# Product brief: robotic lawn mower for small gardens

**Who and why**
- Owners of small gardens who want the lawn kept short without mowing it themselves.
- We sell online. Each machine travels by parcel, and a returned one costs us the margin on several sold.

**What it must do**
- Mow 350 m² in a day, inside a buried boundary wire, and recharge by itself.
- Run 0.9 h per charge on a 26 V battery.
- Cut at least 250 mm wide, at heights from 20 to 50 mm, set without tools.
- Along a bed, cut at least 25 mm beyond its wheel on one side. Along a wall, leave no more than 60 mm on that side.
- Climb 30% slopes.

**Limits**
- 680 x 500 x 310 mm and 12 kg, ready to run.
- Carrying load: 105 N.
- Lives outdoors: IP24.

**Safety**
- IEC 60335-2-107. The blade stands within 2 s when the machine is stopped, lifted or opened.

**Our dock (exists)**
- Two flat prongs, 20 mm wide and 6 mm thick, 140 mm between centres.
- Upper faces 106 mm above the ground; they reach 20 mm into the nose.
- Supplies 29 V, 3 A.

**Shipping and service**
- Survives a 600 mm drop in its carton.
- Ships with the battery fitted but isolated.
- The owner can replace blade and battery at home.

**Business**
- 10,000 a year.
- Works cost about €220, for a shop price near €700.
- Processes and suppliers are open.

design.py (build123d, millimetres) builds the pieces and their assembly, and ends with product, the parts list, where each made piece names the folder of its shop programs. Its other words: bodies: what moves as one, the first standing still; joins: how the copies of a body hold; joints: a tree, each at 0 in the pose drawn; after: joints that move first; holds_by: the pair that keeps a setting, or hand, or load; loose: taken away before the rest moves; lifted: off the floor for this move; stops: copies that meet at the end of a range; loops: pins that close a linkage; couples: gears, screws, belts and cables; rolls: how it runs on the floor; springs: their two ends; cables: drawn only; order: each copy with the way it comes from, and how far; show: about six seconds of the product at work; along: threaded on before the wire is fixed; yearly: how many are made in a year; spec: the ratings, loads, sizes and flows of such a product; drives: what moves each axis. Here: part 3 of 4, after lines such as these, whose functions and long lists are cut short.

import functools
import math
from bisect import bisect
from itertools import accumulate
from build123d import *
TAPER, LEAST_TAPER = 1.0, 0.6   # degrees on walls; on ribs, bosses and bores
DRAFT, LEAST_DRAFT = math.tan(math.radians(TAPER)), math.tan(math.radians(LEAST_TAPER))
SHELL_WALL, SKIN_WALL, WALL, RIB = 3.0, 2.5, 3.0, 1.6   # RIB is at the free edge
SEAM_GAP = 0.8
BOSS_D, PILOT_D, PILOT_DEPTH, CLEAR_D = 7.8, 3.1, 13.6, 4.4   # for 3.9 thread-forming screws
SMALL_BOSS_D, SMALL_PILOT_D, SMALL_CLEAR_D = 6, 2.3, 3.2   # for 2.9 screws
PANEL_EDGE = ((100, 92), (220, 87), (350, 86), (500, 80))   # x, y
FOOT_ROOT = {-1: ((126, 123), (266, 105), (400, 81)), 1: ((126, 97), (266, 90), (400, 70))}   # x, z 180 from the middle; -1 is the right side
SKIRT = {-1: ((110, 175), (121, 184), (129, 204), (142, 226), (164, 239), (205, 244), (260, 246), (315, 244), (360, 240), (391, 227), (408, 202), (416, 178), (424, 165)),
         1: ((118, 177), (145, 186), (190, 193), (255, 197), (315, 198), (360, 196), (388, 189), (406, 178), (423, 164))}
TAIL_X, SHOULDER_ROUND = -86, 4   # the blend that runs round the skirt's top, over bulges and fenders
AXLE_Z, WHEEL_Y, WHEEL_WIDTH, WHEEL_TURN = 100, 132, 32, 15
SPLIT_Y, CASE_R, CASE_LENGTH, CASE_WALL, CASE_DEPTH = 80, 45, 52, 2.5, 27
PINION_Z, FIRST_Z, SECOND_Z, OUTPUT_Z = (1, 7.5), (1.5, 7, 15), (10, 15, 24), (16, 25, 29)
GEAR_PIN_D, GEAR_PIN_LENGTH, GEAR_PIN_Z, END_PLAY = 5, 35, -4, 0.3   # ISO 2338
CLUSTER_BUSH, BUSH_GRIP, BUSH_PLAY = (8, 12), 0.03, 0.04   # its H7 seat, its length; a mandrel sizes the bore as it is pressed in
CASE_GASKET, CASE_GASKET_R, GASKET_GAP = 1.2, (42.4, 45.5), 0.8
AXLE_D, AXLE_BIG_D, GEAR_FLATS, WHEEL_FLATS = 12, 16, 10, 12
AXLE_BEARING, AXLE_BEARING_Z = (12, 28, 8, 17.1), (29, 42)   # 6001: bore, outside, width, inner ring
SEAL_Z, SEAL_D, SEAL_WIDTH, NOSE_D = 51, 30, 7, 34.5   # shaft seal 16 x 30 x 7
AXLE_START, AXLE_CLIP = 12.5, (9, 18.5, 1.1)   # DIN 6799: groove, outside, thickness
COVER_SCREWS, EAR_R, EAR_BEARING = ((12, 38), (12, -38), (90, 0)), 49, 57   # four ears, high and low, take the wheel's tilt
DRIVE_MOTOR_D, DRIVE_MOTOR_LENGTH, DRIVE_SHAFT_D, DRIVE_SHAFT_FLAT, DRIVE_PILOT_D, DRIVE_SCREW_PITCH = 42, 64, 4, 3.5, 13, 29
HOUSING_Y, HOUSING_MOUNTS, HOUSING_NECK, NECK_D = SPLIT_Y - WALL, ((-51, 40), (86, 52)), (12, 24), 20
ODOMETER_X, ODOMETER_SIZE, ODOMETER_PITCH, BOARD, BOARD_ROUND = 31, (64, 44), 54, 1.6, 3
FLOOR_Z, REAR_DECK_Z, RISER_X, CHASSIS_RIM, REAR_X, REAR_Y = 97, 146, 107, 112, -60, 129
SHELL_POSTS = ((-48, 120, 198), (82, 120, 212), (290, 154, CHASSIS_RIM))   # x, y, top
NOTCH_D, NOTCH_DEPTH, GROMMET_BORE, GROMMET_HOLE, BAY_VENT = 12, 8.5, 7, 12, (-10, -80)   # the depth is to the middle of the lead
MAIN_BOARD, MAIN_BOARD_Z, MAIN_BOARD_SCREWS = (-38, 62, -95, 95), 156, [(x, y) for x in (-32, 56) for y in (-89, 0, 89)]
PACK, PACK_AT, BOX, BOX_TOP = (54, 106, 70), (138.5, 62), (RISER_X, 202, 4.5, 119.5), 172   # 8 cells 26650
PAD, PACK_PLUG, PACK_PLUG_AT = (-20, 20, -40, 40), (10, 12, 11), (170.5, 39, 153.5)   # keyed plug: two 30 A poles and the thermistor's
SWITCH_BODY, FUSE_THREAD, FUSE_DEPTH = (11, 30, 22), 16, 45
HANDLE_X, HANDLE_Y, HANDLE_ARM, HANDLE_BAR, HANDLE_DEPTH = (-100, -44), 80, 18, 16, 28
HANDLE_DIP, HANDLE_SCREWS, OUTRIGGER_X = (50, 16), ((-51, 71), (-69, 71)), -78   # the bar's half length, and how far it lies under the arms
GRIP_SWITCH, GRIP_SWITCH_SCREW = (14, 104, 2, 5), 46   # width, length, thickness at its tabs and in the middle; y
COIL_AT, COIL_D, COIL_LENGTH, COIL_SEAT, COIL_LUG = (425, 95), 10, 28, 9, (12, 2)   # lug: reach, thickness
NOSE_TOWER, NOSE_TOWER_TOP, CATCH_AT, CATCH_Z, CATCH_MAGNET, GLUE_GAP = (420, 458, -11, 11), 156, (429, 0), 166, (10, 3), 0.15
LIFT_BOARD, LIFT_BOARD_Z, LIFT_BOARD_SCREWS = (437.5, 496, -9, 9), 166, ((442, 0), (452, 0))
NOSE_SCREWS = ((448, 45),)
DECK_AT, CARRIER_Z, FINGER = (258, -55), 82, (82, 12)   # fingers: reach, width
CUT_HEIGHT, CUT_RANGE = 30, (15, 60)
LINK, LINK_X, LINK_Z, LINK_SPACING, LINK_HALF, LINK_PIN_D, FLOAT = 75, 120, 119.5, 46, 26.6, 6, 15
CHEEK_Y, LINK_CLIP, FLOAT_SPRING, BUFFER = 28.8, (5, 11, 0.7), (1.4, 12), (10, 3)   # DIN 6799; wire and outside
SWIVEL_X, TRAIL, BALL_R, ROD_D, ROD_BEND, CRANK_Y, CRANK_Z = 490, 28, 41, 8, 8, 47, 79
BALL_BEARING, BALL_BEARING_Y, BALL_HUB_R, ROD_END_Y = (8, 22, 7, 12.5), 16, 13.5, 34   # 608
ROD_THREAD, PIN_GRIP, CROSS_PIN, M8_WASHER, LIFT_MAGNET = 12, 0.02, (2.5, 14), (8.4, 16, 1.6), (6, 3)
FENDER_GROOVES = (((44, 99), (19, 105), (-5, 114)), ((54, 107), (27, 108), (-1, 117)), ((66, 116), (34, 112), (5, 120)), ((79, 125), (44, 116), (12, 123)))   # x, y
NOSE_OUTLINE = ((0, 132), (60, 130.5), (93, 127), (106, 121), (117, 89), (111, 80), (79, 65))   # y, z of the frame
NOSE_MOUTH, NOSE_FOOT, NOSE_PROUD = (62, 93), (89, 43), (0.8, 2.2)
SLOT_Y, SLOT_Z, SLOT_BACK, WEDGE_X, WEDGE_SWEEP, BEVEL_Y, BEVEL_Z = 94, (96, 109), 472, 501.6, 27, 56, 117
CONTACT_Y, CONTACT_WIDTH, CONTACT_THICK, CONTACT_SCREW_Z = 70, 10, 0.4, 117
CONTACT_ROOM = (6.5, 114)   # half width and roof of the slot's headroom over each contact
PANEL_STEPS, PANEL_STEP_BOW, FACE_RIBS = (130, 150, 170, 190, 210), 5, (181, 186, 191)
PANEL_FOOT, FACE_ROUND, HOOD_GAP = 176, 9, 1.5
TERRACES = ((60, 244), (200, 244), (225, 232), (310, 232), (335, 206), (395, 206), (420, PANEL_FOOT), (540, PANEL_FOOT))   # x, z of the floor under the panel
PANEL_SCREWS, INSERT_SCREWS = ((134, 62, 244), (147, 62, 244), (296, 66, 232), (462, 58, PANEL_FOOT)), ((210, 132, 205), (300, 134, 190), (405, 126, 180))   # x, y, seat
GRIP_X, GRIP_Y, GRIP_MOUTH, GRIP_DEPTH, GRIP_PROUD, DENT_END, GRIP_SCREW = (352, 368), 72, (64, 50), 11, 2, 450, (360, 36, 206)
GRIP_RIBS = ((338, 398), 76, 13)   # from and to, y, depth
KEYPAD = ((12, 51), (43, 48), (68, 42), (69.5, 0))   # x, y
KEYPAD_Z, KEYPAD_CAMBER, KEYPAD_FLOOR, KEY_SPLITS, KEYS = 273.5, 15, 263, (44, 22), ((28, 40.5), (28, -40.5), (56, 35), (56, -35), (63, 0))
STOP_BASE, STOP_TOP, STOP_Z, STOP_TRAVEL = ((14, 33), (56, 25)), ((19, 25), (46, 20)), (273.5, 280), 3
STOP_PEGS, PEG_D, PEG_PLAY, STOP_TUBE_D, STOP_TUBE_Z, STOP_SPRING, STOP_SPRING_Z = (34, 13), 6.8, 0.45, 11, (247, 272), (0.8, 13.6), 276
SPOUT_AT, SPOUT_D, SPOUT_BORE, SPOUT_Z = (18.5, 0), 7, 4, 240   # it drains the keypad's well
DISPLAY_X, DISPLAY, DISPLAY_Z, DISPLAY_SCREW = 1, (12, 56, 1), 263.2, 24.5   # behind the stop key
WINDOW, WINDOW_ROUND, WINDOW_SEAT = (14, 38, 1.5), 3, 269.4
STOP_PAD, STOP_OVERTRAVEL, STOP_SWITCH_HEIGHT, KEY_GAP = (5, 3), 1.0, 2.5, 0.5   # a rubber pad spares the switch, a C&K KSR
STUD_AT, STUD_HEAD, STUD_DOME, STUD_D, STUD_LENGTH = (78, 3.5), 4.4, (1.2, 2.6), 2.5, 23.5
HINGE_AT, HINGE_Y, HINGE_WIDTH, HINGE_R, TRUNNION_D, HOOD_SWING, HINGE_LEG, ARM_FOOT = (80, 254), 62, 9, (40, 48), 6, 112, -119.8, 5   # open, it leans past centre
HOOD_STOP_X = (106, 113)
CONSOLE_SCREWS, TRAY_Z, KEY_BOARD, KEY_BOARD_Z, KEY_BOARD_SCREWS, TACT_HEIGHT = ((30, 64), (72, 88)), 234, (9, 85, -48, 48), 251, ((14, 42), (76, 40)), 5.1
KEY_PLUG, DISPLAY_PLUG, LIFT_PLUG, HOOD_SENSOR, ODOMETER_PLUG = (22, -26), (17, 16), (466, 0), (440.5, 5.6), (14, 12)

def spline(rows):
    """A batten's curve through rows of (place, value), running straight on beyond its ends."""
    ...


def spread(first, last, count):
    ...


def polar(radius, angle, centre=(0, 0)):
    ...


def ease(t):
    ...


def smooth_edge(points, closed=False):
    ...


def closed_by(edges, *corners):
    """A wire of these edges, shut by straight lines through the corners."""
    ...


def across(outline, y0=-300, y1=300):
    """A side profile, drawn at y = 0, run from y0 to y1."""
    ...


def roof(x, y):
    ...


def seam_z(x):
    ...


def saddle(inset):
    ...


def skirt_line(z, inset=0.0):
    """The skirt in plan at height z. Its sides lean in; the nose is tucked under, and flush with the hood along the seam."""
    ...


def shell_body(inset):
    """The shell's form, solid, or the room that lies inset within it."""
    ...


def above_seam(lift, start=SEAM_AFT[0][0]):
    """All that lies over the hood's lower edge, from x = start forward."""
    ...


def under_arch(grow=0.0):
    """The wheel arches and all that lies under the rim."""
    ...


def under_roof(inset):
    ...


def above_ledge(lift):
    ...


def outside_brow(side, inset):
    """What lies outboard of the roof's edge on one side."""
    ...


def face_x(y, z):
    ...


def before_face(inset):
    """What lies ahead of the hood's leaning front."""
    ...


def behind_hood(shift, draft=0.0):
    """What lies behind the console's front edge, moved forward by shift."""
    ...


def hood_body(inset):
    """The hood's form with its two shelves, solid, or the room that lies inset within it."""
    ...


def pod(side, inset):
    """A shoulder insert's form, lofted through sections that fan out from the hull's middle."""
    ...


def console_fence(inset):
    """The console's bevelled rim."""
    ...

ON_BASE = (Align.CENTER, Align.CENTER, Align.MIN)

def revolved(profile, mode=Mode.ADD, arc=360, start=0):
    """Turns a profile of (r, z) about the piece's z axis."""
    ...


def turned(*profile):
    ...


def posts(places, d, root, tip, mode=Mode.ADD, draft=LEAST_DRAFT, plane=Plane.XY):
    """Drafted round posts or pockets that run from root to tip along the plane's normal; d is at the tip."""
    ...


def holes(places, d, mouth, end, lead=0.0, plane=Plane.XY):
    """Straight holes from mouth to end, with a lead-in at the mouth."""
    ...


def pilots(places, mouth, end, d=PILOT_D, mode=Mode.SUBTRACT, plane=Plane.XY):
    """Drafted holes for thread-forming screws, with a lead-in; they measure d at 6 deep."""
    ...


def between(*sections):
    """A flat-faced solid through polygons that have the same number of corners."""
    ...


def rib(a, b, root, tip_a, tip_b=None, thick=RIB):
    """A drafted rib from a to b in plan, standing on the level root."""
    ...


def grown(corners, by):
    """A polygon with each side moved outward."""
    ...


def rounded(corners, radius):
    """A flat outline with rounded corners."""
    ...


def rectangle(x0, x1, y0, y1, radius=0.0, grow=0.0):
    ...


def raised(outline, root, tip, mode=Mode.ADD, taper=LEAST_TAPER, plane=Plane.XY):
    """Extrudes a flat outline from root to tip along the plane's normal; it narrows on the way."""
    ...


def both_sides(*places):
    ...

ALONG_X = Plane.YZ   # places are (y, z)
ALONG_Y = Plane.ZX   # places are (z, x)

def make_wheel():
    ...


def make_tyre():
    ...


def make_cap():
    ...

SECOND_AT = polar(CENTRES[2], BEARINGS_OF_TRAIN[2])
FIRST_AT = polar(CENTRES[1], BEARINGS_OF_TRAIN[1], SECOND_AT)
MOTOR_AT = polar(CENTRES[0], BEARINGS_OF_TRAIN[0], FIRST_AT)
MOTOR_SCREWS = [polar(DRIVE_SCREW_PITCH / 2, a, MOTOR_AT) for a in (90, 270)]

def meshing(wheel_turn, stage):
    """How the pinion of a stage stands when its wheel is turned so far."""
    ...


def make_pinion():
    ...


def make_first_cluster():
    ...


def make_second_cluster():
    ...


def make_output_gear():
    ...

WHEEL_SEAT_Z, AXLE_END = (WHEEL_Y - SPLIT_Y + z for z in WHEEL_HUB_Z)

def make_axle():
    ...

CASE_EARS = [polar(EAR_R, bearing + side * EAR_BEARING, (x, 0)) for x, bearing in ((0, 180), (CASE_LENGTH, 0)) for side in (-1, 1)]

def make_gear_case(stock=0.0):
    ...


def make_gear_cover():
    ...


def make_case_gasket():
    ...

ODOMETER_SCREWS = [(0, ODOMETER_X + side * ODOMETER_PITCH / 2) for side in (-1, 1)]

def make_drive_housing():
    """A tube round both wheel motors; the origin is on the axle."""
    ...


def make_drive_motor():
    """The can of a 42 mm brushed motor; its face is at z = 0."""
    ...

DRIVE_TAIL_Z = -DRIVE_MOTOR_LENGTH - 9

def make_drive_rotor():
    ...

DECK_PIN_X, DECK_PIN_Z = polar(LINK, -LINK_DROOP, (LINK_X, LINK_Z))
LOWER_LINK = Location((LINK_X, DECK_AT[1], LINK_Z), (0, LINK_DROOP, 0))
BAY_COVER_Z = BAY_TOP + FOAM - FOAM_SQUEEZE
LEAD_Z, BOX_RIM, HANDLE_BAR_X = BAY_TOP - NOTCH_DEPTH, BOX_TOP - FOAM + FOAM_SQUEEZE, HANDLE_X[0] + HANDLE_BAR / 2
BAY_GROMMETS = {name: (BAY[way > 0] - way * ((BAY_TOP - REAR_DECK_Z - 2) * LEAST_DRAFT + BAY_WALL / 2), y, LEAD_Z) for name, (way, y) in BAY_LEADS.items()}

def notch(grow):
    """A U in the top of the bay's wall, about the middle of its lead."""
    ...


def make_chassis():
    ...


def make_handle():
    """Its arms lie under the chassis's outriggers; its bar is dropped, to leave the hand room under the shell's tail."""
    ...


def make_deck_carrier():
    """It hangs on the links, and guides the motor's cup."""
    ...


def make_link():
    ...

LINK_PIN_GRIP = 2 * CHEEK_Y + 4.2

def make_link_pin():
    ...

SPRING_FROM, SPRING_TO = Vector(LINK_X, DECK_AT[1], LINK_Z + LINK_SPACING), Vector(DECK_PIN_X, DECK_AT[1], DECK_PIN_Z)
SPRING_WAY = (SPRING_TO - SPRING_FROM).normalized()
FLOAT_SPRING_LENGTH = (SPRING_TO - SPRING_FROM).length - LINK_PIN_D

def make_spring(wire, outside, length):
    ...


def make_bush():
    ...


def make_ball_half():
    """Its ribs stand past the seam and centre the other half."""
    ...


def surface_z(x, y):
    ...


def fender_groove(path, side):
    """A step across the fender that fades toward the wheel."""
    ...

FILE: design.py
def nose_opening(grow, foot=False):
    """The nose frame's outline seen from ahead, as (y, z); with foot, the whole opening in the shell."""
    half = list(NOSE_OUTLINE) + ([NOSE_FOOT, (NOSE_FOOT[0] + 2, 20)] if foot else [NOSE_MOUTH])
    with BuildSketch() as outline:
        Polygon(*grown([*half, *((-y, z) for y, z in half[:0:-1])], grow), align=None)
        for zone, radius in (((129, 140), 400), ((124, 129), 20), ((100, 124), 10), ((75, 92), 6)):
            fillet([v for v in vertices() if zone[0] < v.Y - grow < zone[1] and (abs(v.X) > 100 or v.Y > 100)], radius)
    return outline.face()


def shell_notch(grow):
    """Where keypad and hinges pass through the shell, under the console."""
    x0, step, inner, outer = KEY_BOARD[0] - 6 - grow, HINGE_AT[0] - 12 - grow, KEY_BOARD[3] + 5 + grow, HINGE_Y + 13 + grow
    half = [(x0, inner - 10), (x0 + 10, inner), (step, inner), (step, outer), (110, outer)]
    return rounded([*half, *((x, -y) for x, y in half[::-1])], 0)


CUP_SEAT = TRAY_Z + WALL
NOSE_DRAW = (450, 530)


def make_shell():
    lug_x, lug_y, lug_z = SHELL_POSTS[2]
    with BuildPart() as room:   # the inside, less the bosses that hang in it
        add(shell_body(SHELL_WALL))
        with BuildPart(mode=Mode.PRIVATE) as hanging:
            for x, y, seat in SHELL_POSTS[:2]:
                for side in (-1, 1):
                    posts([(x, side * y)], BOSS_D, surface_z(x, side * y) + 5, seat)
            posts(both_sides(*CONSOLE_SCREWS), BOSS_D + 6, 270, TRAY_Z)
            posts(both_sides((lug_x, lug_y)), BOSS_D, lug_z + 30, lug_z)
            add([rib((lug_x, side * lug_y), (lug_x, side * 176), lug_z + 30, lug_z + 0.5, thick=2.6) for side in (-1, 1)])
        add(hanging.part, mode=Mode.SUBTRACT, clean=False)
    with BuildPart() as openings:
        raised(shell_notch(0), 225, 290, taper=0)
        raised(nose_opening(0.3 + (NOSE_DRAW[1] - 490) * DRAFT, True), *NOSE_DRAW[::-1], taper=TAPER, plane=ALONG_X)
        for x, y, seat in SHELL_POSTS[:2]:
            pilots(both_sides((x, y)), seat, surface_z(x, y) - SHELL_WALL - 1.5, mode=Mode.ADD)
        pilots(both_sides((lug_x, lug_y)), lug_z, seam_z(lug_x) + 3, mode=Mode.ADD)
        posts(both_sides(*CONSOLE_SCREWS), BOSS_D + 0.6, 275, CUP_SEAT)
        posts(both_sides(*CONSOLE_SCREWS), CLEAR_D, CUP_SEAT + 1, TRAY_Z - 1, draft=0)
    shoulder = min(shell_body(0).edges(), key=lambda edge: (edge @ 0.5 - Vector(*SKIRT[1][3], FOOT_ROOT[1][1][1])).length)
    with BuildPart() as shell:
        add(shell_body(0).fillet(SHOULDER_ROUND, [shoulder]))
        add(room.part, mode=Mode.SUBTRACT, clean=False)
        add([under_arch(), above_seam(0)], mode=Mode.SUBTRACT, clean=False)
        add([*openings.solids(), *(fender_groove(path, side) for path in FENDER_GROOVES for side in (-1, 1))], mode=Mode.SUBTRACT, clean=False)
    return shell.part


def nose_x(y, z):
    """The nose frame's face: a little proud of the shell, and more upright in the middle."""
    line = tuple((round(v, 3), round(u, 3)) for u, v, _ in skirt_line(z)[1] if u > 440)
    return spline(line)(y) + NOSE_PROUD[0] + NOSE_PROUD[1] * ease((NOSE_OUTLINE[0][1] + 4 - z) / 40) * ease((114 - abs(y)) / 95)


@functools.cache
def behind_nose(inset):
    wires = []
    for z in spread(55, 140, 7):
        ys = spread(-126, 126, 15)
        line = [(nose_x(y, z) - inset * math.hypot(1, nose_x(y + 0.5, z) - nose_x(y - 0.5, z)), y, z) for y in ys]
        wires.append(closed_by([smooth_edge(line)], (430, ys[-1], z), (430, ys[0], z)))
    return Solid.make_loft(wires)


def dock_slot(grow):
    """The slot for the dock's tongue, parted by a wedge that hides the caster's stem."""
    sweep = math.radians(WEDGE_SWEEP)
    back, apex, front = SLOT_BACK - grow, WEDGE_X - grow / math.cos(sweep), NOSE_DRAW[1]
    lean = (front - SLOT_BACK) * LEAST_DRAFT
    corner = (apex - back) / math.tan(sweep)
    with BuildPart() as slot:
        raised(rectangle(-SLOT_Y, SLOT_Y, *SLOT_Z, 0, grow + lean / 2), front, back, plane=ALONG_X)
        for side in (-1, 1):   # headroom for the contacts as the prongs lift them
            raised(rectangle(side * CONTACT_Y - CONTACT_ROOM[0], side * CONTACT_Y + CONTACT_ROOM[0], SLOT_Z[1] - 5, CONTACT_ROOM[1], 0, grow + lean / 2), front, back, plane=ALONG_X)
        raised(rounded([(back - 1, -corner - 1 / math.tan(sweep)), (apex, 0), (back - 1, corner + 1 / math.tan(sweep))], 0), SLOT_Z[0] - 10, SLOT_Z[1] + 10, Mode.SUBTRACT, 0)
    return slot.part


CONTACT_X, CONTACT_Z = SLOT_BACK - 5, SLOT_Z[1] - 1

def make_nose_frame():
    cheek = [NOSE_OUTLINE[-1], NOSE_MOUTH, (NOSE_MOUTH[0] + 1, SLOT_Z[0] - 1.5), (NOSE_MOUTH[0] + 2.2, SLOT_Z[0] - 1.5), (NOSE_OUTLINE[-1][0] + 2.6, NOSE_OUTLINE[-1][1] + 1.6)]
    with BuildPart() as frame:
        with BuildPart(mode=Mode.PRIVATE) as behind:   # what stands on the back of the face
            add(dock_slot(2.1))
            for side in (-1, 1):
                raised(rounded([(side * (y + 0.6), z + 0.3) for y, z in cheek], 0), 505, SLOT_BACK, taper=LEAST_TAPER, plane=ALONG_X)
            posts([(side * CONTACT_Y, CONTACT_SCREW_Z) for side in (-1, 1)], SMALL_BOSS_D, 505, CONTACT_X, plane=ALONG_X)
        with BuildPart(mode=Mode.PRIVATE) as room:
            add(behind_nose(SKIN_WALL))
            add(behind.part, mode=Mode.SUBTRACT)
        raised(nose_opening((490 - NOSE_DRAW[0]) * LEAST_DRAFT - 0.25), *NOSE_DRAW, plane=ALONG_X)
        add(behind_nose(0), mode=Mode.INTERSECT)
        add(room.part, mode=Mode.SUBTRACT)
        for x, y in both_sides(*NOSE_SCREWS):   # ears under the chassis
            add(between(*([(at, y + dy * half, z) for dy, z in ((-1, FLOOR_Z - WALL - more), (1, FLOOR_Z - WALL - more), (1, FLOOR_Z + more), (-1, FLOOR_Z + more))]
                          for at, half, more in ((x - 6, 6, 0), (SLOT_BACK - 4, 8, 0), (SLOT_BACK + 11, 9, 15 * LEAST_DRAFT)))))
        add(dock_slot(0), mode=Mode.SUBTRACT)
        add(Solid.make_loft([Wire.make_polygon([(nose_x(y, z) + dx, y, z) for z, dx in ((SLOT_Z[1] - 1, 3), (SLOT_Z[1] - 1, 2.4 * (y / BEVEL_Y) ** 8 - 1.7), (BEVEL_Z + 3, 2.4 * (y / BEVEL_Y) ** 8 + 0.6), (BEVEL_Z + 3, 4))])
                             for y in spread(-BEVEL_Y, BEVEL_Y, 13)]), mode=Mode.SUBTRACT)
        holes(both_sides(*NOSE_SCREWS), CLEAR_D, FLOOR_Z - WALL, FLOOR_Z)
        pilots([(side * CONTACT_Y, CONTACT_SCREW_Z) for side in (-1, 1)], CONTACT_X, CONTACT_X + 14, SMALL_PILOT_D, plane=ALONG_X)
        for side in (-1, 1):
            raised(rectangle(side * CONTACT_Y - 5.3, side * CONTACT_Y + 5.3, CONTACT_Z - CONTACT_DROP - 0.8, CONTACT_Z + 2.6), SLOT_BACK + 0.5, SLOT_BACK - 3, Mode.SUBTRACT, 0, ALONG_X)
    return frame.part


CONTACT_BEND, CONTACT_ROUND, CONTACT_TAB, CONTACT_LEAF, CONTACT_DROP, CONTACT_TIP = 2, 2, CONTACT_SCREW_Z - CONTACT_Z + 4.5, 20, 4.2, (7.5, 35)   # drop: from tab to knee; tip: length, angle


def make_contact():
    """A leaf that slopes down from the slot's roof, its tip turned up to ride onto the dock's tongue; the origin is the corner between its tab and its underside."""
    t, r, (length, angle) = CONTACT_THICK, CONTACT_BEND, CONTACT_TIP
    knee, slope = (CONTACT_LEAF, -CONTACT_DROP), math.degrees(math.atan(CONTACT_DROP / CONTACT_LEAF))
    tip, inner_corner = polar(length, angle, knee), (t, t * math.tan(math.radians(45 - slope / 2)))
    inner_knee = polar(t / math.cos(math.radians((angle + slope) / 2)), 90 + (angle - slope) / 2, knee)
    with BuildPart() as contact:
        with BuildSketch(Plane.XZ):
            Polygon((0, 0), knee, tip, polar(t, angle + 90, tip), inner_knee, inner_corner, (t, CONTACT_TAB), (0, CONTACT_TAB), align=None)
            for corner, radius in (((0, 0), r + t), (knee, r + t), (inner_corner, r), (inner_knee, r)):
                fillet(vertices().sort_by_distance((*corner, 0))[0], radius)
        extrude(amount=CONTACT_WIDTH / 2, both=True)
        fillet([edge for edge in contact.edges() if abs(edge.length - t) < 1e-6], CONTACT_ROUND)
        holes([(0, CONTACT_SCREW_Z - CONTACT_Z)], SMALL_CLEAR_D, 0, t, plane=ALONG_X)
    return contact.part


# ---------------------------------------------------------------- hood
def panel_fence(grow):
    wires = []
    for z in (165, 290):
        xs, out = spread(60, 540, 7), grow + (z - 230) * DRAFT
        left, right = ([(x, side * (spline(PANEL_EDGE)(x) + out), z) for x in xs[::side]] for side in (1, -1))
        wires.append(Wire([smooth_edge(left), Edge.make_line(left[-1], right[0]), smooth_edge(right), Edge.make_line(right[-1], left[0])]))
    return Solid.make_loft(wires, True)


@functools.cache
def recess(grow):
    """The room in the hood's frame that the panel covers."""
    line = [(x - 0.4 * grow, 0, z - grow) for x, z in TERRACES]
    return panel_fence(grow) & across(Wire.make_polygon([*line, (line[-1][0], 0, 300), (line[0][0], 0, 300)]), -120, 120)


@functools.cache
def hood_crown(inset):
    """The roof and the leaning front, rounded into each other."""
    crown = under_roof(inset).cut(before_face(inset))
    brow = min(crown.edges(), key=lambda edge: (edge @ 0.5 - Vector(face_x(0, 194), 0, 194)).length)
    return crown.fillet(FACE_ROUND - inset, [brow])


HOOD_FLOOR_X, INSERT_SEAT, INSERT_PILOT = HINGE_AT[0] + HINGE_R[0] + 2, 6, 22


def make_hood_frame():
    with BuildPart() as seats:
        for x, y, seat in INSERT_SCREWS:
            posts(both_sides((x, y)), 10, seat - INSERT_SEAT, seat, draft=0)
        posts([CATCH_AT], CATCH_MAGNET[0] + 4, PANEL_FOOT - 1, CATCH_Z)
    with BuildPart() as hood:
        add(hood_body(0))
        add([recess(0), behind_hood(HOOD_GAP)], mode=Mode.SUBTRACT, clean=False)
        add(above_seam(SEAM_GAP, 70), mode=Mode.INTERSECT, clean=False)
        add(hood_body(SKIN_WALL).cut(recess(SKIN_WALL)), mode=Mode.SUBTRACT, clean=False)
        add(seats.part, clean=False)
        with BuildPart(mode=Mode.PRIVATE) as bores:
            raised(rectangle(90, HOOD_FLOOR_X, -89, 89), 235, TERRACES[0][1] + 0.3, taper=0)   # the floor keeps clear of the console as the hood opens
            for x, y, seat in (*PANEL_SCREWS, GRIP_SCREW, *INSERT_SCREWS):
                posts(both_sides((x, y)), CLEAR_D, seat + 1, seat - 11, draft=0)
            posts([CATCH_AT], CATCH_MAGNET[0] + GLUE_GAP, CATCH_Z - 1, CATCH_Z + CATCH_MAGNET[1] + 0.2, draft=0)
            posts([CATCH_AT], CATCH_MAGNET[0] - 2, CATCH_Z, PANEL_FOOT - SKIN_WALL, draft=0)
        add(bores.part, mode=Mode.SUBTRACT, clean=False)
    return hood.part


def dent(grow):
    """The scoop that leads the fingers into the grip."""
    wires = []
    for x in spread(GRIP_X[0] + 3, DENT_END + 8 + 4 * grow, 6):
        t = (x - GRIP_X[1]) / (DENT_END - GRIP_X[1])
        deep, half = GRIP_DEPTH * (1 - t) + grow, GRIP_MOUTH[1] + 9 * t + 0.45 * grow
        floor = [(x, y, roof(x, y) - deep) for y in spread(-half, half, 7)]
        flare = (GRIP_MOUTH[0] - GRIP_MOUTH[1]) / (GRIP_DEPTH - 2) * 18
        wires.append(closed_by([smooth_edge(floor)], (x, half + flare, floor[0][2] + 18), (x, -half - flare, floor[0][2] + 18)))
    return Solid.make_loft(wires)


def grip_section(x, grow, top):
    """The grip across the hood at x: its mouth, grown by so much, up to top over the roof."""
    middle = sum(GRIP_X) / 2
    drop, half = roof(x, 0) - roof(middle, 0), GRIP_MOUTH[1] + 0.45 * grow
    floor = [(x, y, roof(middle, y) - GRIP_DEPTH - grow + (roof(GRIP_X[1], 0) - roof(middle, 0))) for y in (-half, 0, half)]
    wide = GRIP_MOUTH[0] + 1.5 * grow + 1.5 * top
    ceiling = [(x, y, roof(middle, y) + top + drop) for y in (wide, 0, -wide)]
    return Wire([Edge.make_three_point_arc(*floor), Edge.make_line(floor[-1], ceiling[0]), Edge.make_three_point_arc(*ceiling), Edge.make_line(ceiling[-1], floor[0])])


def make_hood_panel():
    ys = spread(-96, 96, 17)
    steps = [Solid.make_loft([Wire.make_polygon([(x, y, roof(x, y) + dz) for x, dz in ((at + 8, 0.5), (at, -1), (at - 0.4, 1.5), (at + 8, 2))]) for y in ys for at in [x0 + PANEL_STEP_BOW * (1 - (y / 90) ** 2)]]) for x0 in PANEL_STEPS]
    ribs = [Solid.make_loft([Wire.make_polygon([(face_x(y, z0) + dx, y, z0 + dz) for dx, dz in ((2, 0), (-1.3, 0), (-1.4, 4), (2, 4))]) for y in spread(-96, 96, 9)]) for z0 in FACE_RIBS]
    with BuildPart() as room:
        add(hood_crown(SKIN_WALL))
        with BuildPart(mode=Mode.PRIVATE) as hanging:
            for x, y, seat in PANEL_SCREWS:
                posts(both_sides((x, y)), BOSS_D, roof(x, y) + 2, seat)
            (start, end), y, deep = GRIP_RIBS
            add([rib((start, side * y), (end, side * y), roof(start, y), roof(start, y) - deep, roof(end, y) - deep, 1.3) for side in (-1, 1)])
        add([dent(SKIN_WALL), *hanging.solids()], mode=Mode.SUBTRACT, clean=False)
    with BuildPart() as panel:
        add(hood_crown(0))
        add(panel_fence(-0.4).cut(behind_hood(HOOD_GAP), Solid.make_box(700, 400, 100, Plane((0, -200, PANEL_FOOT + 0.4 - 100)))), mode=Mode.INTERSECT, clean=False)
        add(room.part, mode=Mode.SUBTRACT, clean=False)
        add([dent(0), *steps, *ribs], mode=Mode.SUBTRACT, clean=False)
        with BuildPart(mode=Mode.PRIVATE) as bores:
            raised(rectangle(GRIP_X[0] + 1, GRIP_X[1] + 0.2, -GRIP_Y + 2.8, GRIP_Y - 2.8), 215, 250, taper=0)
            for x, y, seat in PANEL_SCREWS:
                pilots(both_sides((x, y)), seat, roof(x, y) - SKIN_WALL - 1.2, mode=Mode.ADD)
        add(bores.part, mode=Mode.SUBTRACT, clean=False)
    return panel.part


def make_grip():
    (back, front), (x, y, seat) = GRIP_X, GRIP_SCREW

    def brim(at, half, top):
        lower, upper = ([(at, v, roof(at, v) + lift) for v in spread(-w, w, 7)] for w, lift in ((half, 0.05), (half - 1.5, top)))
        return Wire([smooth_edge(lower), Edge.make_line(lower[-1], upper[-1]), smooth_edge(upper[::-1]), Edge.make_line(upper[0], lower[0])])
    with BuildPart() as grip:
        add(Solid.make_loft([brim(back - 1, GRIP_Y - 1, 1.2), brim(front, GRIP_Y, GRIP_PROUD)], True))
        lean = Axis((back + 1.2, 0, roof(back, 0)), (0, -1, 0))
        add(Solid.make_loft([grip_section(back + 1.2, 2, 0.6).rotate(lean, TAPER), grip_section(front, 2, 0.6)], True))
        posts(both_sides((x, y)), BOSS_D, roof(x, y) - GRIP_DEPTH - 2.5, seat)
        add(Solid.make_loft([grip_section(back + 3.6, -0.3, -3), grip_section(front + 0.5, 0, 0.7)], True), mode=Mode.SUBTRACT)
        pilots(both_sides((x, y)), seat, seat + PILOT_DEPTH)
    return grip.part


def make_right_insert():
    with BuildPart() as room:
        add(pod(-1, SKIN_WALL))
        with BuildPart(mode=Mode.PRIVATE) as hanging:
            for x, y, seat in INSERT_SCREWS:
                posts([(x, -y)], BOSS_D, roof(x, y), seat)
        add(hanging.part, mode=Mode.SUBTRACT, clean=False)
    with BuildPart() as bores:
        for x, y, seat in INSERT_SCREWS:
            pilots([(x, -y)], seat, seat + INSERT_PILOT, mode=Mode.ADD)
    with BuildPart() as insert:
        add(pod(-1, 0))
        add(above_ledge(0.2) & outside_brow(-1, -0.3), mode=Mode.INTERSECT, clean=False)
        add(room.part, mode=Mode.SUBTRACT, clean=False)
        add(bores.part, mode=Mode.SUBTRACT, clean=False)
    return insert.part


def make_left_insert():
    with BuildPart() as insert:
        add(mirror(right_insert(), Plane.XZ, mode=Mode.PRIVATE), clean=False)
    return insert.part


right_insert = functools.cache(make_right_insert)


def make_hinge_arm():
    """A gooseneck that passes under the console's edge; the origin is on the hinge's axis, which is z here."""
    (inner, outer), half = HINGE_R, HINGE_WIDTH / 2
    seat, toe = TERRACES[0][1] - SKIN_WALL - HINGE_AT[1], PANEL_SCREWS[1][0] + 6 - HINGE_AT[0]
    with BuildSketch() as side_view:
        Circle(outer)
        Circle(inner, mode=Mode.SUBTRACT)
        Polygon((0, 0), polar(90, HINGE_LEG), (80, -80), (80, seat), (10, seat), align=None, mode=Mode.INTERSECT)
        SlotCenterPoint(polar((inner + outer) / 4, HINGE_LEG), (0, 0), outer - inner)
        Circle(5.5)
        Polygon((inner + 1, seat), (inner + 1, seat - ARM_FOOT), (toe, seat - ARM_FOOT), (toe, seat), align=None)
    with BuildPart() as arm:
        extrude(side_view.sketch, half, both=True)
        with BuildSketch(mode=Mode.PRIVATE) as pockets:
            add(side_view.sketch)
            offset(amount=-2.3)
            Circle(4.4, mode=Mode.SUBTRACT)
            with Locations((toe, seat)):
                Rectangle(toe + 20, 2 * ARM_FOOT + 1, mode=Mode.SUBTRACT)
        for side in (-1, 1):
            for pocket in pockets.faces():
                raised(pocket, side * half, side * 1.5, Mode.SUBTRACT, 0)
            posts([(0, 0)], TRUNNION_D, side * half, side * (half + 4), draft=0)
            posts([(0, 0)], 2.4, side * (half + 4), 0, Mode.SUBTRACT)
        holes([(0, x - HINGE_AT[0]) for x, _, _ in PANEL_SCREWS[:2]], CLEAR_D, seat, seat - ARM_FOOT, plane=ALONG_Y)
    return arm.part


# ---------------------------------------------------------------- console
def keypad_outline(grow):
    return rounded([(x + grow * (1 if x > 50 else -1 if x < 20 else 0), y + grow * (1 if y > 0 else -1 if y < 0 else 0)) for x, y in (*KEYPAD, *((x, -y) for x, y in KEYPAD[-2::-1]))], 4 + grow)


def stop_outline(corners, grow):
    (x0, y0), (x1, y1) = corners
    return rounded([(x0 - grow, -y0 - 1.2 * grow), (x1 + grow, -y1 - 0.8 * grow), (x1 + grow, y1 + 0.8 * grow), (x0 - grow, y0 + 1.2 * grow)], 3.5 + grow)


FORKS_Y = [side * (HINGE_Y + way * (HINGE_WIDTH / 2 + 1.9)) for side in (-1, 1) for way in (-1, 1)]
STUD_SEAT = roof(*STUD_AT) + 0.3
KEY_BOARD_TOP, WELL_UNDERSIDE = KEY_BOARD_Z + BOARD, KEYPAD_FLOOR - SKIN_WALL
DISPLAY_SCREWS, STOP_SWITCH = both_sides((DISPLAY_X, DISPLAY_SCREW)), (STOP_PEGS[0], 0)


def window_outline(grow):
    return rectangle(DISPLAY_X - WINDOW[0] / 2, DISPLAY_X + WINDOW[0] / 2, -WINDOW[1] / 2, WINDOW[1] / 2, WINDOW_ROUND, grow)


def open_leg_z(x):
    """The top of a hinge arm's leg when the hood is open."""
    slope = math.radians(HINGE_LEG + HOOD_SWING)
    return HINGE_AT[1] + (x - HINGE_AT[0]) * math.tan(slope) + (HINGE_R[1] - HINGE_R[0]) / 2 / math.cos(slope)


def make_console():
    """The keypad's well is shut underneath: the stop key's tubes stand above its rim, and a spout leads the rain down past the board."""
    with BuildPart() as room:
        add(under_roof(SKIN_WALL))
        add(console_fence(SKIN_WALL) & behind_hood(-SKIN_WALL, DRAFT), mode=Mode.INTERSECT, clean=False)
    with BuildPart() as under_keypad:
        raised(keypad_outline(0.3 + SKIN_WALL), 280, WELL_UNDERSIDE)
        posts(both_sides(STOP_PEGS), STOP_TUBE_D - 0.2, KEYPAD_FLOOR, STOP_TUBE_Z[0])
        posts([SPOUT_AT], SPOUT_D, KEYPAD_FLOOR, SPOUT_Z)
        posts(both_sides(*KEY_BOARD_SCREWS), SMALL_BOSS_D, 275, KEY_BOARD_TOP)
        raised(window_outline(2), 280, WINDOW_SEAT - 2)
        posts(DISPLAY_SCREWS, SMALL_BOSS_D, 275, DISPLAY_Z)
        posts(both_sides(*CONSOLE_SCREWS), BOSS_D, 275, CUP_SEAT)
        posts([(STUD_AT[0], 0)], 13, 280, STUD_SEAT - 6)
        add([rib((HINGE_AT[0] - 7, y), (HOOD_STOP_X[1], y), 275, HINGE_AT[1], thick=2.6) for y in FORKS_Y])   # they stiffen the edge that stops the hood
        beam, edge = HOOD_STOP_X
        add(rib(*both_sides((beam, HINGE_Y + 17)), 275, open_leg_z(beam) + 0.5, thick=3.6))
        add([rib((beam, y), (edge, y), 275, open_leg_z(beam) + 0.2, open_leg_z(edge), 2.8) for y in (-HINGE_Y, HINGE_Y)])   # the open hood's arms bear on their front ends
        x, y = CONSOLE_SCREWS[1]
        add([rib((beam - 4, side * FORKS_Y[-1]), (x + 2, side * (y - 2)), 275, HINGE_AT[1] + 0.4, surface_z(x, y) + 1.8, 2.4) for side in (-1, 1)])
    with BuildPart() as console:
        add(under_roof(0))
        add(console_fence(0) & behind_hood(0, DRAFT), mode=Mode.INTERSECT, clean=False)
        add([saddle(-0.1), room.part], mode=Mode.SUBTRACT, clean=False)
        add(under_keypad.part & under_roof(SKIN_WALL / 2), clean=False)
        posts(both_sides(STUD_AT), STUD_HEAD + 0.4, STUD_SEAT - 1.5, STUD_SEAT)
        with BuildPart(mode=Mode.PRIVATE) as openings:
            raised(keypad_outline(0.45), 280, KEYPAD_FLOOR)
            posts([*both_sides(STOP_PEGS), STOP_SWITCH], STOP_TUBE_D, KEYPAD_FLOOR, STOP_TUBE_Z[1], Mode.SUBTRACT)
            for places, foot in ((both_sides(STOP_PEGS), STOP_TUBE_Z[0]), ([STOP_SWITCH], WELL_UNDERSIDE)):
                posts(places, PEG_D + PEG_PLAY, STOP_TUBE_Z[1], foot, draft=DRAFT)
                posts(places, PEG_D + PEG_PLAY, STOP_TUBE_Z[1], STOP_TUBE_Z[1] - 1.6, draft=0.5)
            posts([SPOUT_AT], SPOUT_BORE, KEYPAD_FLOOR, SPOUT_Z)
            raised(window_outline(GLUE_GAP + 0.05), 275, WINDOW_SEAT)
            raised(window_outline(-2), WINDOW_SEAT, WINDOW_SEAT - WALL, taper=0)
            pilots(DISPLAY_SCREWS, DISPLAY_Z, DISPLAY_Z + 6, SMALL_PILOT_D, Mode.ADD)
            for (x, y), end in zip(KEY_BOARD_SCREWS, (KEYPAD_FLOOR - 1.7, KEYPAD_FLOOR + 3)):
                pilots(both_sides((x, y)), KEY_BOARD_TOP, end, SMALL_PILOT_D, Mode.ADD)
            posts(KEYS, 5.5, KEYPAD_FLOOR + 1, KEYPAD_FLOOR - WALL, draft=0)
            for x, y in CONSOLE_SCREWS:
                pilots(both_sides((x, y)), CUP_SEAT, roof(x, y) - SKIN_WALL - 1.5, mode=Mode.ADD)
            posts(both_sides(STUD_AT), STUD_D - 0.06, 280, STUD_SEAT - 7, draft=0)
            for y in FORKS_Y:
                posts([HINGE_AT[::-1]], TRUNNION_D + 0.3, y - 3, y + 3, draft=0, plane=ALONG_Y)
        add(openings.part, mode=Mode.SUBTRACT, clean=False)
    return console.part


def make_window():
    with BuildPart() as window:
        raised(window_outline(0), 0, WINDOW[2], taper=0)
    return window.part


def cambered(top, camber):
    """The solid under a face that is arched across the mower."""
    arch = Edge.make_three_point_arc((0, -60, top - camber * 0.36), (0, 0, top), (0, 60, top - camber * 0.36))
    return Solid.extrude(Face(closed_by([arch], (0, 60, 240), (0, -60, 240))), (90, 0, 0))


KEY_TOP = KEY_BOARD_TOP + TACT_HEIGHT


def make_keypad():
    def plan(grow):
        with BuildSketch() as outline:
            add(keypad_outline(grow))
            add(stop_outline(((0, STOP_BASE[0][1] + 2.7), STOP_BASE[1]), 0.5 - grow), mode=Mode.SUBTRACT)
        return outline.face()
    with BuildPart() as room:
        raised(plan(-1.6), KEYPAD_FLOOR, 280, taper=0)
        add(cambered(KEYPAD_Z - 2, KEYPAD_CAMBER), mode=Mode.INTERSECT)
    with BuildPart() as splits:
        with Locations(*((KEY_SPLITS[0], side * 40, 275) for side in (-1, 1))):
            Box(1, 30, 12)
        with Locations(*((62, side * KEY_SPLITS[1], 275) for side in (-1, 1))):
            Box(30, 1, 12)
        add(cambered(KEYPAD_Z - 0.7, KEYPAD_CAMBER), mode=Mode.SUBTRACT)
    with BuildPart() as keypad:
        raised(plan(0), KEYPAD_FLOOR, 280, taper=TAPER)
        add(cambered(KEYPAD_Z, KEYPAD_CAMBER), mode=Mode.INTERSECT)
        fillet(keypad.faces().sort_by(Axis.Z)[-1].edges(), 1)
        add([room.part, splits.part], mode=Mode.SUBTRACT)
        for x, y in KEYS:   # plungers over the board's switches
            posts([(x, y)], 4, KEYPAD_Z - 1.2 - KEYPAD_CAMBER * (y / 100) ** 2, KEY_TOP + KEY_GAP)
    return keypad.part


STOP_SKIRT_Z = KEYPAD_FLOOR + STOP_TRAVEL
STOP_PAD_Z = KEY_BOARD_TOP + STOP_SWITCH_HEIGHT + STOP_TRAVEL - STOP_OVERTRAVEL + STOP_PAD[1]


def make_stop_key():
    """A cap over the console's three tubes; two screws in its pegs keep it in."""
    def body(inset):
        levels = ((STOP_BASE, -inset, STOP_SKIRT_Z), (STOP_BASE, -inset - 0.15, STOP_Z[0] - 0.6 * inset), (STOP_TOP, -inset / 2, STOP_Z[1] + 0.6 - inset))
        return Solid.make_loft([stop_outline(corners, grow).outer_wire().moved(Location((0, 0, z))) for corners, grow, z in levels], True) & cambered(STOP_Z[1] - inset, 19)
    pegs, under_top = both_sides(STOP_PEGS), STOP_Z[1] - 1.5
    with BuildPart() as key:
        add(body(0))
        add(body(2), mode=Mode.SUBTRACT)
        posts(pegs, PEG_D, under_top, STOP_TUBE_Z[0], draft=DRAFT)
        add([rib((x - 8, y), (x + 8, y), under_top, STOP_SPRING_Z, thick=1.3) for x, y in pegs])   # seats for the springs
        pilots(pegs, STOP_TUBE_Z[0], STOP_SPRING_Z - 1)
        posts([STOP_SWITCH], STOP_PAD[0], under_top, STOP_PAD_Z)   # presses the stop switch
        posts([STOP_SWITCH], 2, STOP_PAD_Z, STOP_SPRING_Z, Mode.SUBTRACT)
    return key.part


def make_rain_stud():
    with BuildPart() as stud:
        with BuildSketch(Plane.XZ):
            with BuildLine():
                Polyline((0, STUD_DOME[1]), (0, -STUD_LENGTH), (STUD_D / 2 - 0.3, -STUD_LENGTH), (STUD_D / 2, 0.5 - STUD_LENGTH), (STUD_D / 2, 0), (STUD_HEAD / 2, 0), (STUD_HEAD / 2, STUD_DOME[0]))
                TangentArc((0, STUD_DOME[1]), (STUD_HEAD / 2, STUD_DOME[0]), tangent=(1, 0))
            make_face()
        revolve(axis=Axis.Z)
    return stud.part


def make_console_tray():
    floor, x = TRAY_Z - SKIN_WALL, HINGE_AT[0]
    half = [(KEY_BOARD[0] - 2, 50), (24, 76), (66, 99), (x + 8, 99)]
    with BuildPart() as tray:
        raised(rounded([*half, *((u, -v) for u, v in half[::-1])], 5), floor, TRAY_Z, taper=0)
        add([rib((x - 8, y), (x + 7.5, y), floor + 1, HINGE_AT[1], thick=2.8) for y in FORKS_Y])
        add([rib((u, -50), (u, 50), floor + 1, TRAY_Z + 8) for u in (44, 60)] + [rib((x + 6, -55), (x + 6, 55), floor + 1, TRAY_Z + 8)])
        # ribs under the floor lead the hinges' load round the slots to the screws
        (rear_x, _), (side_x, side_y), (inner, outer), tie = *CONSOLE_SCREWS, FORKS_Y[2:], x - 30
        runs = (((x + 7, inner), (rear_x - 8, inner)), ((x + 7, outer), (tie - 1.5, outer)), *(((side_x + dx, outer), (side_x + dx, side_y + 4)) for dx in (-7, 7)))
        add([rib((u0, side * v0), (u1, side * v1), floor + 1, floor - 9, thick=2) for (u0, v0), (u1, v1) in runs for side in (-1, 1)])
        add(rib((tie, -outer), (tie, outer), floor + 1, floor - 9, thick=2))
        posts([(44, 0), (60, 0), *both_sides((44, 43))], 4, floor + 1, KEY_BOARD_Z)   # under the keys
        posts(both_sides(CONSOLE_SCREWS[1]), BOSS_D + 10.6, floor + 1, TRAY_Z + WALL)   # rims that locate it on the shell's cups
        posts(both_sides(CONSOLE_SCREWS[1]), BOSS_D + 6.3, TRAY_Z + WALL, TRAY_Z, Mode.SUBTRACT, 0.2)
        holes([SPOUT_AT], SPOUT_D + 5, floor, TRAY_Z)
        holes([HINGE_AT[::-1]], TRUNNION_D + 0.3, -80, 80, plane=ALONG_Y)
        for side in (-1, 1):
            raised(rectangle(x - 20, x + 12, side * HINGE_Y - HINGE_WIDTH / 2 - 0.25, side * HINGE_Y + HINGE_WIDTH / 2 + 0.25), floor, TRAY_Z, Mode.SUBTRACT, 0)
        holes(both_sides(*CONSOLE_SCREWS), CLEAR_D, floor, TRAY_Z)
        raised(rectangle(-9, 9, -5, 5, 2).moved(Location(KEY_PLUG)), floor, TRAY_Z, Mode.SUBTRACT, 0)   # the keypad's plug passes here
    return tray.part


# ---------------------------------------------------------------- circuit boards
def board(extent, screws, openings=()):
    with BuildPart() as bare:
        raised(rectangle(*extent, BOARD_ROUND), 0, BOARD, taper=0)
        holes(screws, SMALL_CLEAR_D, BOARD, 0)
        for at, d in openings:
            holes([at], d, BOARD, 0)
    return bare.part


MAIN_OPENINGS = [(HOUSING_NECK, NECK_D - 2)]
KEY_OPENINGS = [*((at, STOP_TUBE_D + 1) for at in both_sides(STOP_PEGS)), (SPOUT_AT, SPOUT_D + 1.5)]
ODOMETER_BOARD = (ODOMETER_X - ODOMETER_SIZE[0] / 2, ODOMETER_X + ODOMETER_SIZE[0] / 2, -ODOMETER_SIZE[1] / 2, ODOMETER_SIZE[1] / 2)
ODOMETER_HOLES = [(x, z) for z, x in ODOMETER_SCREWS]


def make_main_board():
    return board(MAIN_BOARD, MAIN_BOARD_SCREWS, MAIN_OPENINGS)


def make_keypad_board():
    return board(KEY_BOARD, both_sides(*KEY_BOARD_SCREWS), [*KEY_OPENINGS, *((at, STUD_D + 0.2) for at in both_sides(STUD_AT))])


def make_lift_board():
    return board(LIFT_BOARD, LIFT_BOARD_SCREWS)


def make_odometer_board():
    return board(ODOMETER_BOARD, ODOMETER_HOLES)


# ---------------------------------------------------------------- bought parts
def ring(bore, outside, z0, z1):
    return turned((bore / 2, z0), (outside / 2, z0), (outside / 2, z1), (bore / 2, z1))


def make_tapping_screw(d, length):
    head, high = {3.9: (7.4, 3.24), 2.9: (5.5, 2.41)}[d]
    return turned((0, -length), (0.1 * d, -length), (d / 2, 0.8 * d - length), (d / 2, 0), (head / 2, 0), (head / 2, 0.58 * high), (head / 3, high), (0, high))


def make_flange_screw(d, length):
    """A pan head with a flange two and a half diameters across."""
    return turned((0, -length), (0.2 * d, -length), (d / 2, 0.5 * d - length), (d / 2, 0), (1.25 * d, 0), (1.25 * d, 0.8), (0.9 * d, 1), (0.85 * d, 2.2), (0.55 * d, 3), (0, 3))


def make_machine_screw(d, length, head, high):
    return turned((0, -length), (0.4 * d, -length), (d / 2, 0.1 * d - length), (d / 2, 0), (head / 2, 0), (head / 2, 0.3 * high), (0.27 * head, high), (0, high))


def make_nut(d, across, high, collar=0.0):
    with BuildPart() as nut:
        with BuildSketch():
            RegularPolygon(across / 2, 6, major_radius=False)
        extrude(amount=high)
        revolved([(0, 0), (across / 2, 0), (0.58 * across, 0.8), (0.58 * across, high - 0.8), (across / 2, high), (0, high)], Mode.INTERSECT)
        if collar:
            posts([(0, 0)], 0.8 * across, high, high + collar, draft=0.375)
        holes([(0, 0)], d, 0, high + collar)
    return nut.part


def make_dowel(d, length):
    return turned((0, 0), (0.4 * d, 0), (d / 2, 0.1 * d), (d / 2, length - 0.1 * d), (0.4 * d, length), (0, length))


def make_e_clip(groove, outside, thick):
    with BuildPart() as clip:
        with BuildSketch():
            Circle(outside / 2)
            Circle(groove / 2, mode=Mode.SUBTRACT)
            Rectangle(outside, 0.84 * groove, align=(Align.MIN, Align.CENTER), mode=Mode.SUBTRACT)
        extrude(amount=thick)
    return clip.part


def make_outer_ring(bore, outside, width, inner):
    """With its two seals, which lie below the faces."""
    r, race = inner / 2 + 0.3, outside / 2 - 1.7
    return turned((r, 0.3), (race, 0.3), (race, 0), (outside / 2, 0), (outside / 2, width), (race, width), (race, width - 0.3), (r, width - 0.3))


def make_shaft_seal():
    lip, r = AXLE_BIG_D / 2, SEAL_D / 2
    return turned((lip + 1, SEAL_WIDTH), (r, SEAL_WIDTH), (r, 0), (r - 1.5, 0), (r - 1.5, SEAL_WIDTH - 1.5), (lip + 2.2, SEAL_WIDTH - 1.5), (lip + 2.2, 1), (lip + 0.6, 1), (lip, 2))


def make_o_ring(bore, cord):
    with BuildPart() as o_ring:
        Torus((bore + cord) / 2, cord / 2)
    return o_ring.part


def make_grommet(bore):
    """For a 12 hole in a wall of 2.5, which lies from z = 0 up."""
    r = GROMMET_HOLE / 2
    return turned((bore / 2, -2), (r - 0.3, -2), (r + 0.8, 0), (r, 0), (r, SKIN_WALL), (r + 2, SKIN_WALL), (r + 1, SKIN_WALL + 2), (bore / 2, SKIN_WALL + 2))


def make_edge_grommet(wires):
    """It is threaded on its lead before the plug, and grips each wire; it slides into a notch, and the cover's gasket seals its top."""
    with BuildPart() as grommet:
        raised(notch(0.2), -1.4, 1.4, taper=0)
        for side in (-1, 1):
            raised(notch(2), side * 1.4, side * 2.6, taper=0)
        for y, z, d in wires:
            holes([(y, z)], d, -2.6, 2.6)
    return grommet.part


def make_vent():
    """Its membrane lets air and the buzzer's sound through, but no water."""
    with BuildPart() as vent:
        add(make_grommet(0))
        holes([(0, 0)], 6, -2, SKIN_WALL + 1.5)
    return vent.part


def make_buffer():
    r, high = BUFFER[0] / 2, BUFFER[1]
    return turned((0, high), (2, high), (r - 0.6, high - 1), (r, 0), (2.5, 0), (2.5, -WALL), (3.2, -WALL), (2, -WALL - 3), (0, -WALL - 3))


def make_pack():
    with BuildPart() as pack:
        Box(*PACK, align=ON_BASE)
        fillet(pack.edges().filter_by(Axis.Z), 12)
        with Locations(Vector(PACK_PLUG_AT) - Vector(*PACK_AT, FLOOR_Z + WALL)):
            Box(*PACK_PLUG, align=ON_BASE)
    return pack.part


def make_rocker_switch():
    wide, long, deep = SWITCH_BODY
    with BuildPart() as switch:
        Box(wide, long, deep, align=(Align.CENTER, Align.CENTER, Align.MAX))
        Box(wide + 4, long + 4, 2.5, align=ON_BASE)
        with Locations((0, -5.5, -deep - 4), (0, 5.5, -deep - 4)):
            Box(6.3, 0.8, 8)
        with BuildSketch(Plane.YZ):
            Polygon((-13, 2.5), (13, 2.5), (13, 7.5), (-13, 4), align=None)
        extrude(amount=wide / 2, both=True)
    return switch.part


def make_fuse_holder():
    r = FUSE_THREAD / 2
    with BuildPart() as holder:
        revolved([(0, 14), (r - 0.5, 14), (r, 3), (r + 2.5, 3), (r + 2.5, 0), (r, 0), (r, -13), (r - 2, -13), (r - 2, -FUSE_DEPTH), (0, -FUSE_DEPTH)])
        with Locations((-4, 0, -FUSE_DEPTH - 4), (4, 0, -FUSE_DEPTH - 4)):
            Box(0.8, 6.3, 8)
    return holder.part


def make_grip_switch():
    """A ribbon that the fingers squeeze as they lift the bar; it hangs under z = 0."""
    wide, long, tab, thick = GRIP_SWITCH
    with BuildPart() as switch:
        raised(rectangle(-wide / 2, wide / 2, -long / 2, long / 2, 3), 0, -tab, taper=0)
        raised(rectangle(-wide / 2, wide / 2, 5 - GRIP_SWITCH_SCREW, GRIP_SWITCH_SCREW - 5, 3), -tab, -thick, taper=25)
        holes(both_sides((0, GRIP_SWITCH_SCREW)), SMALL_CLEAR_D, 0, -tab)
    return switch.part


def make_display():
    """Four digits on a board of their own, whose top is at z = 0."""
    wide, long, thick = DISPLAY
    with BuildPart() as display:
        raised(rectangle(-wide / 2, wide / 2, -long / 2, long / 2, 2), 0, -thick, taper=0)
        Box(wide - 2, WINDOW[1] - 5, 4, align=ON_BASE)
        holes(both_sides((0, DISPLAY_SCREW)), SMALL_CLEAR_D, 0, -thick)
    return display.part


def make_coil():
    r, (reach, thick) = COIL_D / 2, COIL_LUG
    with BuildPart() as coil:
        revolved([(0, 0.3), (r, 0.3), (r, COIL_SEAT), (r + 1.5, COIL_SEAT), (r + 1.5, COIL_LENGTH - 2), (r, COIL_LENGTH - 2), (r, COIL_LENGTH), (0, COIL_LENGTH)])
        with BuildSketch(Plane.XY.offset(COIL_SEAT)):
            SlotCenterPoint((reach / 2, 0), (reach, 0), 7)
        extrude(amount=thick)
        holes([(reach, 0)], SMALL_CLEAR_D, COIL_SEAT, COIL_SEAT + thick)
    return coil.part


# ---------------------------------------------------------------- the mower
def at(x, y, z, rx=0, ry=0, rz=0):
    return Location((x, y, z), (rx, ry, rz))


def spun(x, y, angle):
    return Location((x, y, 0), (0, 0, angle))


def up(x, y, z):
    """The place of a screw or clip that goes in from below."""
    return at(x, y, z, 180)


SIDES = [at(0, SPLIT_Y, AXLE_Z, -90), at(0, -SPLIT_Y, AXLE_Z, 90)]   # left and right gearbox
AXLES = [side * spun(0, 0, WHEEL_TURN) for side in SIDES]
WHEELS = [axle * at(0, 0, WHEEL_Y - SPLIT_Y) for axle in AXLES]
MOTORS = [side * at(*MOTOR_AT, -WALL) for side in SIDES]
SECOND_TURN = meshing(WHEEL_TURN, 2)
FIRST_TURN = meshing(SECOND_TURN, 1)
ROTOR_TURN = meshing(FIRST_TURN, 0)
ODOMETER = at(0, -BOARD / 2, AXLE_Z, -90)

CARRIER, CUP = at(*DECK_AT, 0), at(*DECK_AT, CUT_HEIGHT)
LINK_PINS = [(x, z + i * LINK_SPACING) for x, z in ((LINK_X, LINK_Z), (DECK_PIN_X, DECK_PIN_Z)) for i in (0, 1)]
BALL = [at(SWIVEL_X - TRAIL, 0, BALL_R, -90), at(SWIVEL_X - TRAIL, 0, BALL_R, 90)]   # left and right half
NOTCHES = {lead: Plane(place, (0, 1, 0), (1, 0, 0)).location for lead, place in BAY_GROMMETS.items()}
LID_Z, COVER_TOP, HANDLE_FOOT = BOX_TOP + SKIN_WALL, BAY_COVER_Z + SKIN_WALL, REAR_DECK_Z - HANDLE_DEPTH

if __name__ == "__main__":
    screw_9, screw_13, screw_16, screw_19 = (make_tapping_screw(3.9, length) for length in (9.5, 13, 16, 19))
    small_screw, short_screw, stop_screw = make_tapping_screw(2.9, 9.5), make_tapping_screw(2.9, 6.5), make_flange_screw(3.9, 13)
    motor_screw, deck_screw = make_machine_screw(4, 8, 8, 3.1), make_flange_screw(4, 12)
    wheel, tyre, cap, axle, case, cover = make_wheel(), make_tyre(), make_cap(), make_axle(), make_gear_case(), make_gear_cover()
    pinion, first, second, output = make_pinion(), make_first_cluster(), make_second_cluster(), make_output_gear()
    drive_motor, drive_rotor, gear_pin, seal = make_drive_motor(), make_drive_rotor(), make_dowel(GEAR_PIN_D, GEAR_PIN_LENGTH), make_shaft_seal()
    axle_outer, axle_inner, axle_clip = make_outer_ring(*AXLE_BEARING), ring(AXLE_D, AXLE_BEARING[3], 0, AXLE_BEARING[2]), make_e_clip(*AXLE_CLIP)
    case_gasket, cluster_bush = make_case_gasket(), ring(GEAR_PIN_D + BUSH_PLAY, CLUSTER_BUSH[0] + BUSH_GRIP, 0, CLUSTER_BUSH[1])
    wheel_washer, wheel_screw, pole_ring = ring(6.6, 22, 0, 2), make_machine_screw(6, 12, 10.5, 3.3), ring(DRIVE_SHAFT_D + 0.04, 12, 0, 4)
    link, link_pin, link_clip, grommet = make_link(), make_link_pin(), make_e_clip(*LINK_CLIP), make_grommet(GROMMET_BORE)
    bush, half, cross_pin, m8_washer, m8_nut = make_bush(), make_ball_half(), make_dowel(*CROSS_PIN), ring(*M8_WASHER[:2], 0, M8_WASHER[2]), make_nut(8, 13, 6.8, 2.4)
    ball_outer, ball_inner = make_outer_ring(*BALL_BEARING), ring(ROD_D, BALL_BEARING[3], 0, BALL_BEARING[2])
    coil, contact, arm, stud = make_coil(), make_contact(), make_hinge_arm(), make_rain_stud()
    stop_spring = make_spring(*STOP_SPRING, STOP_SPRING_Z - KEYPAD_FLOOR)
    assembly = Compound(children=[
        at(0, 0, 0) * make_chassis(),  # Chassis-1
        at(0, 0, REAR_DECK_Z) * make_handle(),  # Handle-1
        *[at(x, y, REAR_DECK_Z + WALL) * screw_13 for x, y in both_sides(*HANDLE_SCREWS)],  # Handle screw
        at(HANDLE_BAR_X, 0, HANDLE_FOOT) * make_grip_switch(),  # Grip switch-1
        *[up(x, y, HANDLE_FOOT - GRIP_SWITCH[2]) * small_screw for x, y in both_sides((HANDLE_BAR_X, GRIP_SWITCH_SCREW))],  # Grip switch screw

        at(0, 0, AXLE_Z) * make_drive_housing(),  # Drive housing-1
        at(*HOUSING_NECK, (AXLE_Z + CASE_R + REAR_DECK_Z) / 2) * make_o_ring(NECK_D, 1.3),  # Neck ring-1
        *[at(x, y, REAR_DECK_Z + WALL) * screw_13 for x, y in both_sides(*HOUSING_MOUNTS)],  # Housing screw
        ODOMETER * make_odometer_board(),  # Odometer board-1
        *[ODOMETER * at(x, y, BOARD) * small_screw for x, y in ODOMETER_HOLES],  # Odometer screw
        *[side * case for side in SIDES],  # Gear case
        *[side * cover for side in SIDES],  # Gear cover
        *[side * at(0, 0, z - CASE_GASKET / 2) * case_gasket for side in SIDES for z in (-GASKET_GAP / 2, GASKET_GAP / 2 - WALL)],  # Case gasket
        *[side * up(x, y, -WALL) * screw_13 for side in SIDES for x, y in COVER_SCREWS],  # Cover screw
        *[side * at(x, y, WALL) * screw_16 for side in SIDES for x, y in CASE_EARS],  # Gearbox screw
        *[side * at(x, y, GEAR_PIN_Z) * gear_pin for side in SIDES for x, y in (FIRST_AT, SECOND_AT)],  # Gear pin
        *[motor * drive_motor for motor in MOTORS],  # Wheel motor
        *[motor * spun(0, 0, ROTOR_TURN) * drive_rotor for motor in MOTORS],  # Wheel rotor
        *[motor * at(0, 0, DRIVE_TAIL_Z) * pole_ring for motor in MOTORS],  # Odometer magnet
        *[side * at(x, y, 0) * motor_screw for side in SIDES for x, y in MOTOR_SCREWS],  # Wheel motor screw
        *[side * spun(*MOTOR_AT, ROTOR_TURN) * pinion for side in SIDES],  # Motor pinion
        *[side * spun(*FIRST_AT, FIRST_TURN) * first for side in SIDES],  # First cluster
        *[side * spun(*SECOND_AT, SECOND_TURN) * second for side in SIDES],  # Second cluster
        *[side * at(*SECOND_AT, SECOND_Z[0] + 1) * cluster_bush for side in SIDES],  # Cluster bush
        *[place * output for place in AXLES],  # Output gear
        *[place * axle for place in AXLES],  # Axle
        *[place * at(0, 0, OUTPUT_Z[0] - AXLE_CLIP[2], 0, 0, 180) * axle_clip for place in AXLES],  # Axle clip
        *[side * at(0, 0, z) * axle_outer for side in SIDES for z in AXLE_BEARING_Z],  # Axle bearing
        *[side * at(0, 0, z) * axle_inner for side in SIDES for z in AXLE_BEARING_Z],  # Axle bearing inner ring
        *[side * at(0, 0, SEAL_Z) * seal for side in SIDES],  # Shaft seal
        *[place * wheel for place in WHEELS],  # Wheel
        *[place * tyre for place in WHEELS],  # Tyre
        *[place * cap for place in WHEELS],  # Wheel cap
        *[place * at(0, 0, AXLE_END) * wheel_washer for place in AXLES],  # Wheel washer
        *[place * at(0, 0, AXLE_END + 2) * wheel_screw for place in AXLES],  # Wheel screw

        CARRIER * make_deck_carrier(),  # Deck carrier-1
        *[at(0, 0, i * LINK_SPACING) * LOWER_LINK * link for i in (0, 1)],  # Link
        *[at(x, DECK_AT[1] - LINK_PIN_GRIP / 2, z, 90) * link_pin for x, z in LINK_PINS],  # Link pin
        *[at(x, DECK_AT[1] + LINK_PIN_GRIP / 2, z, -90, 0, 90) * link_clip for x, z in LINK_PINS],  # Link clip
        Plane(SPRING_FROM + SPRING_WAY * LINK_PIN_D / 2, z_dir=SPRING_WAY).location * make_spring(*FLOAT_SPRING, FLOAT_SPRING_LENGTH),  # Float spring-1
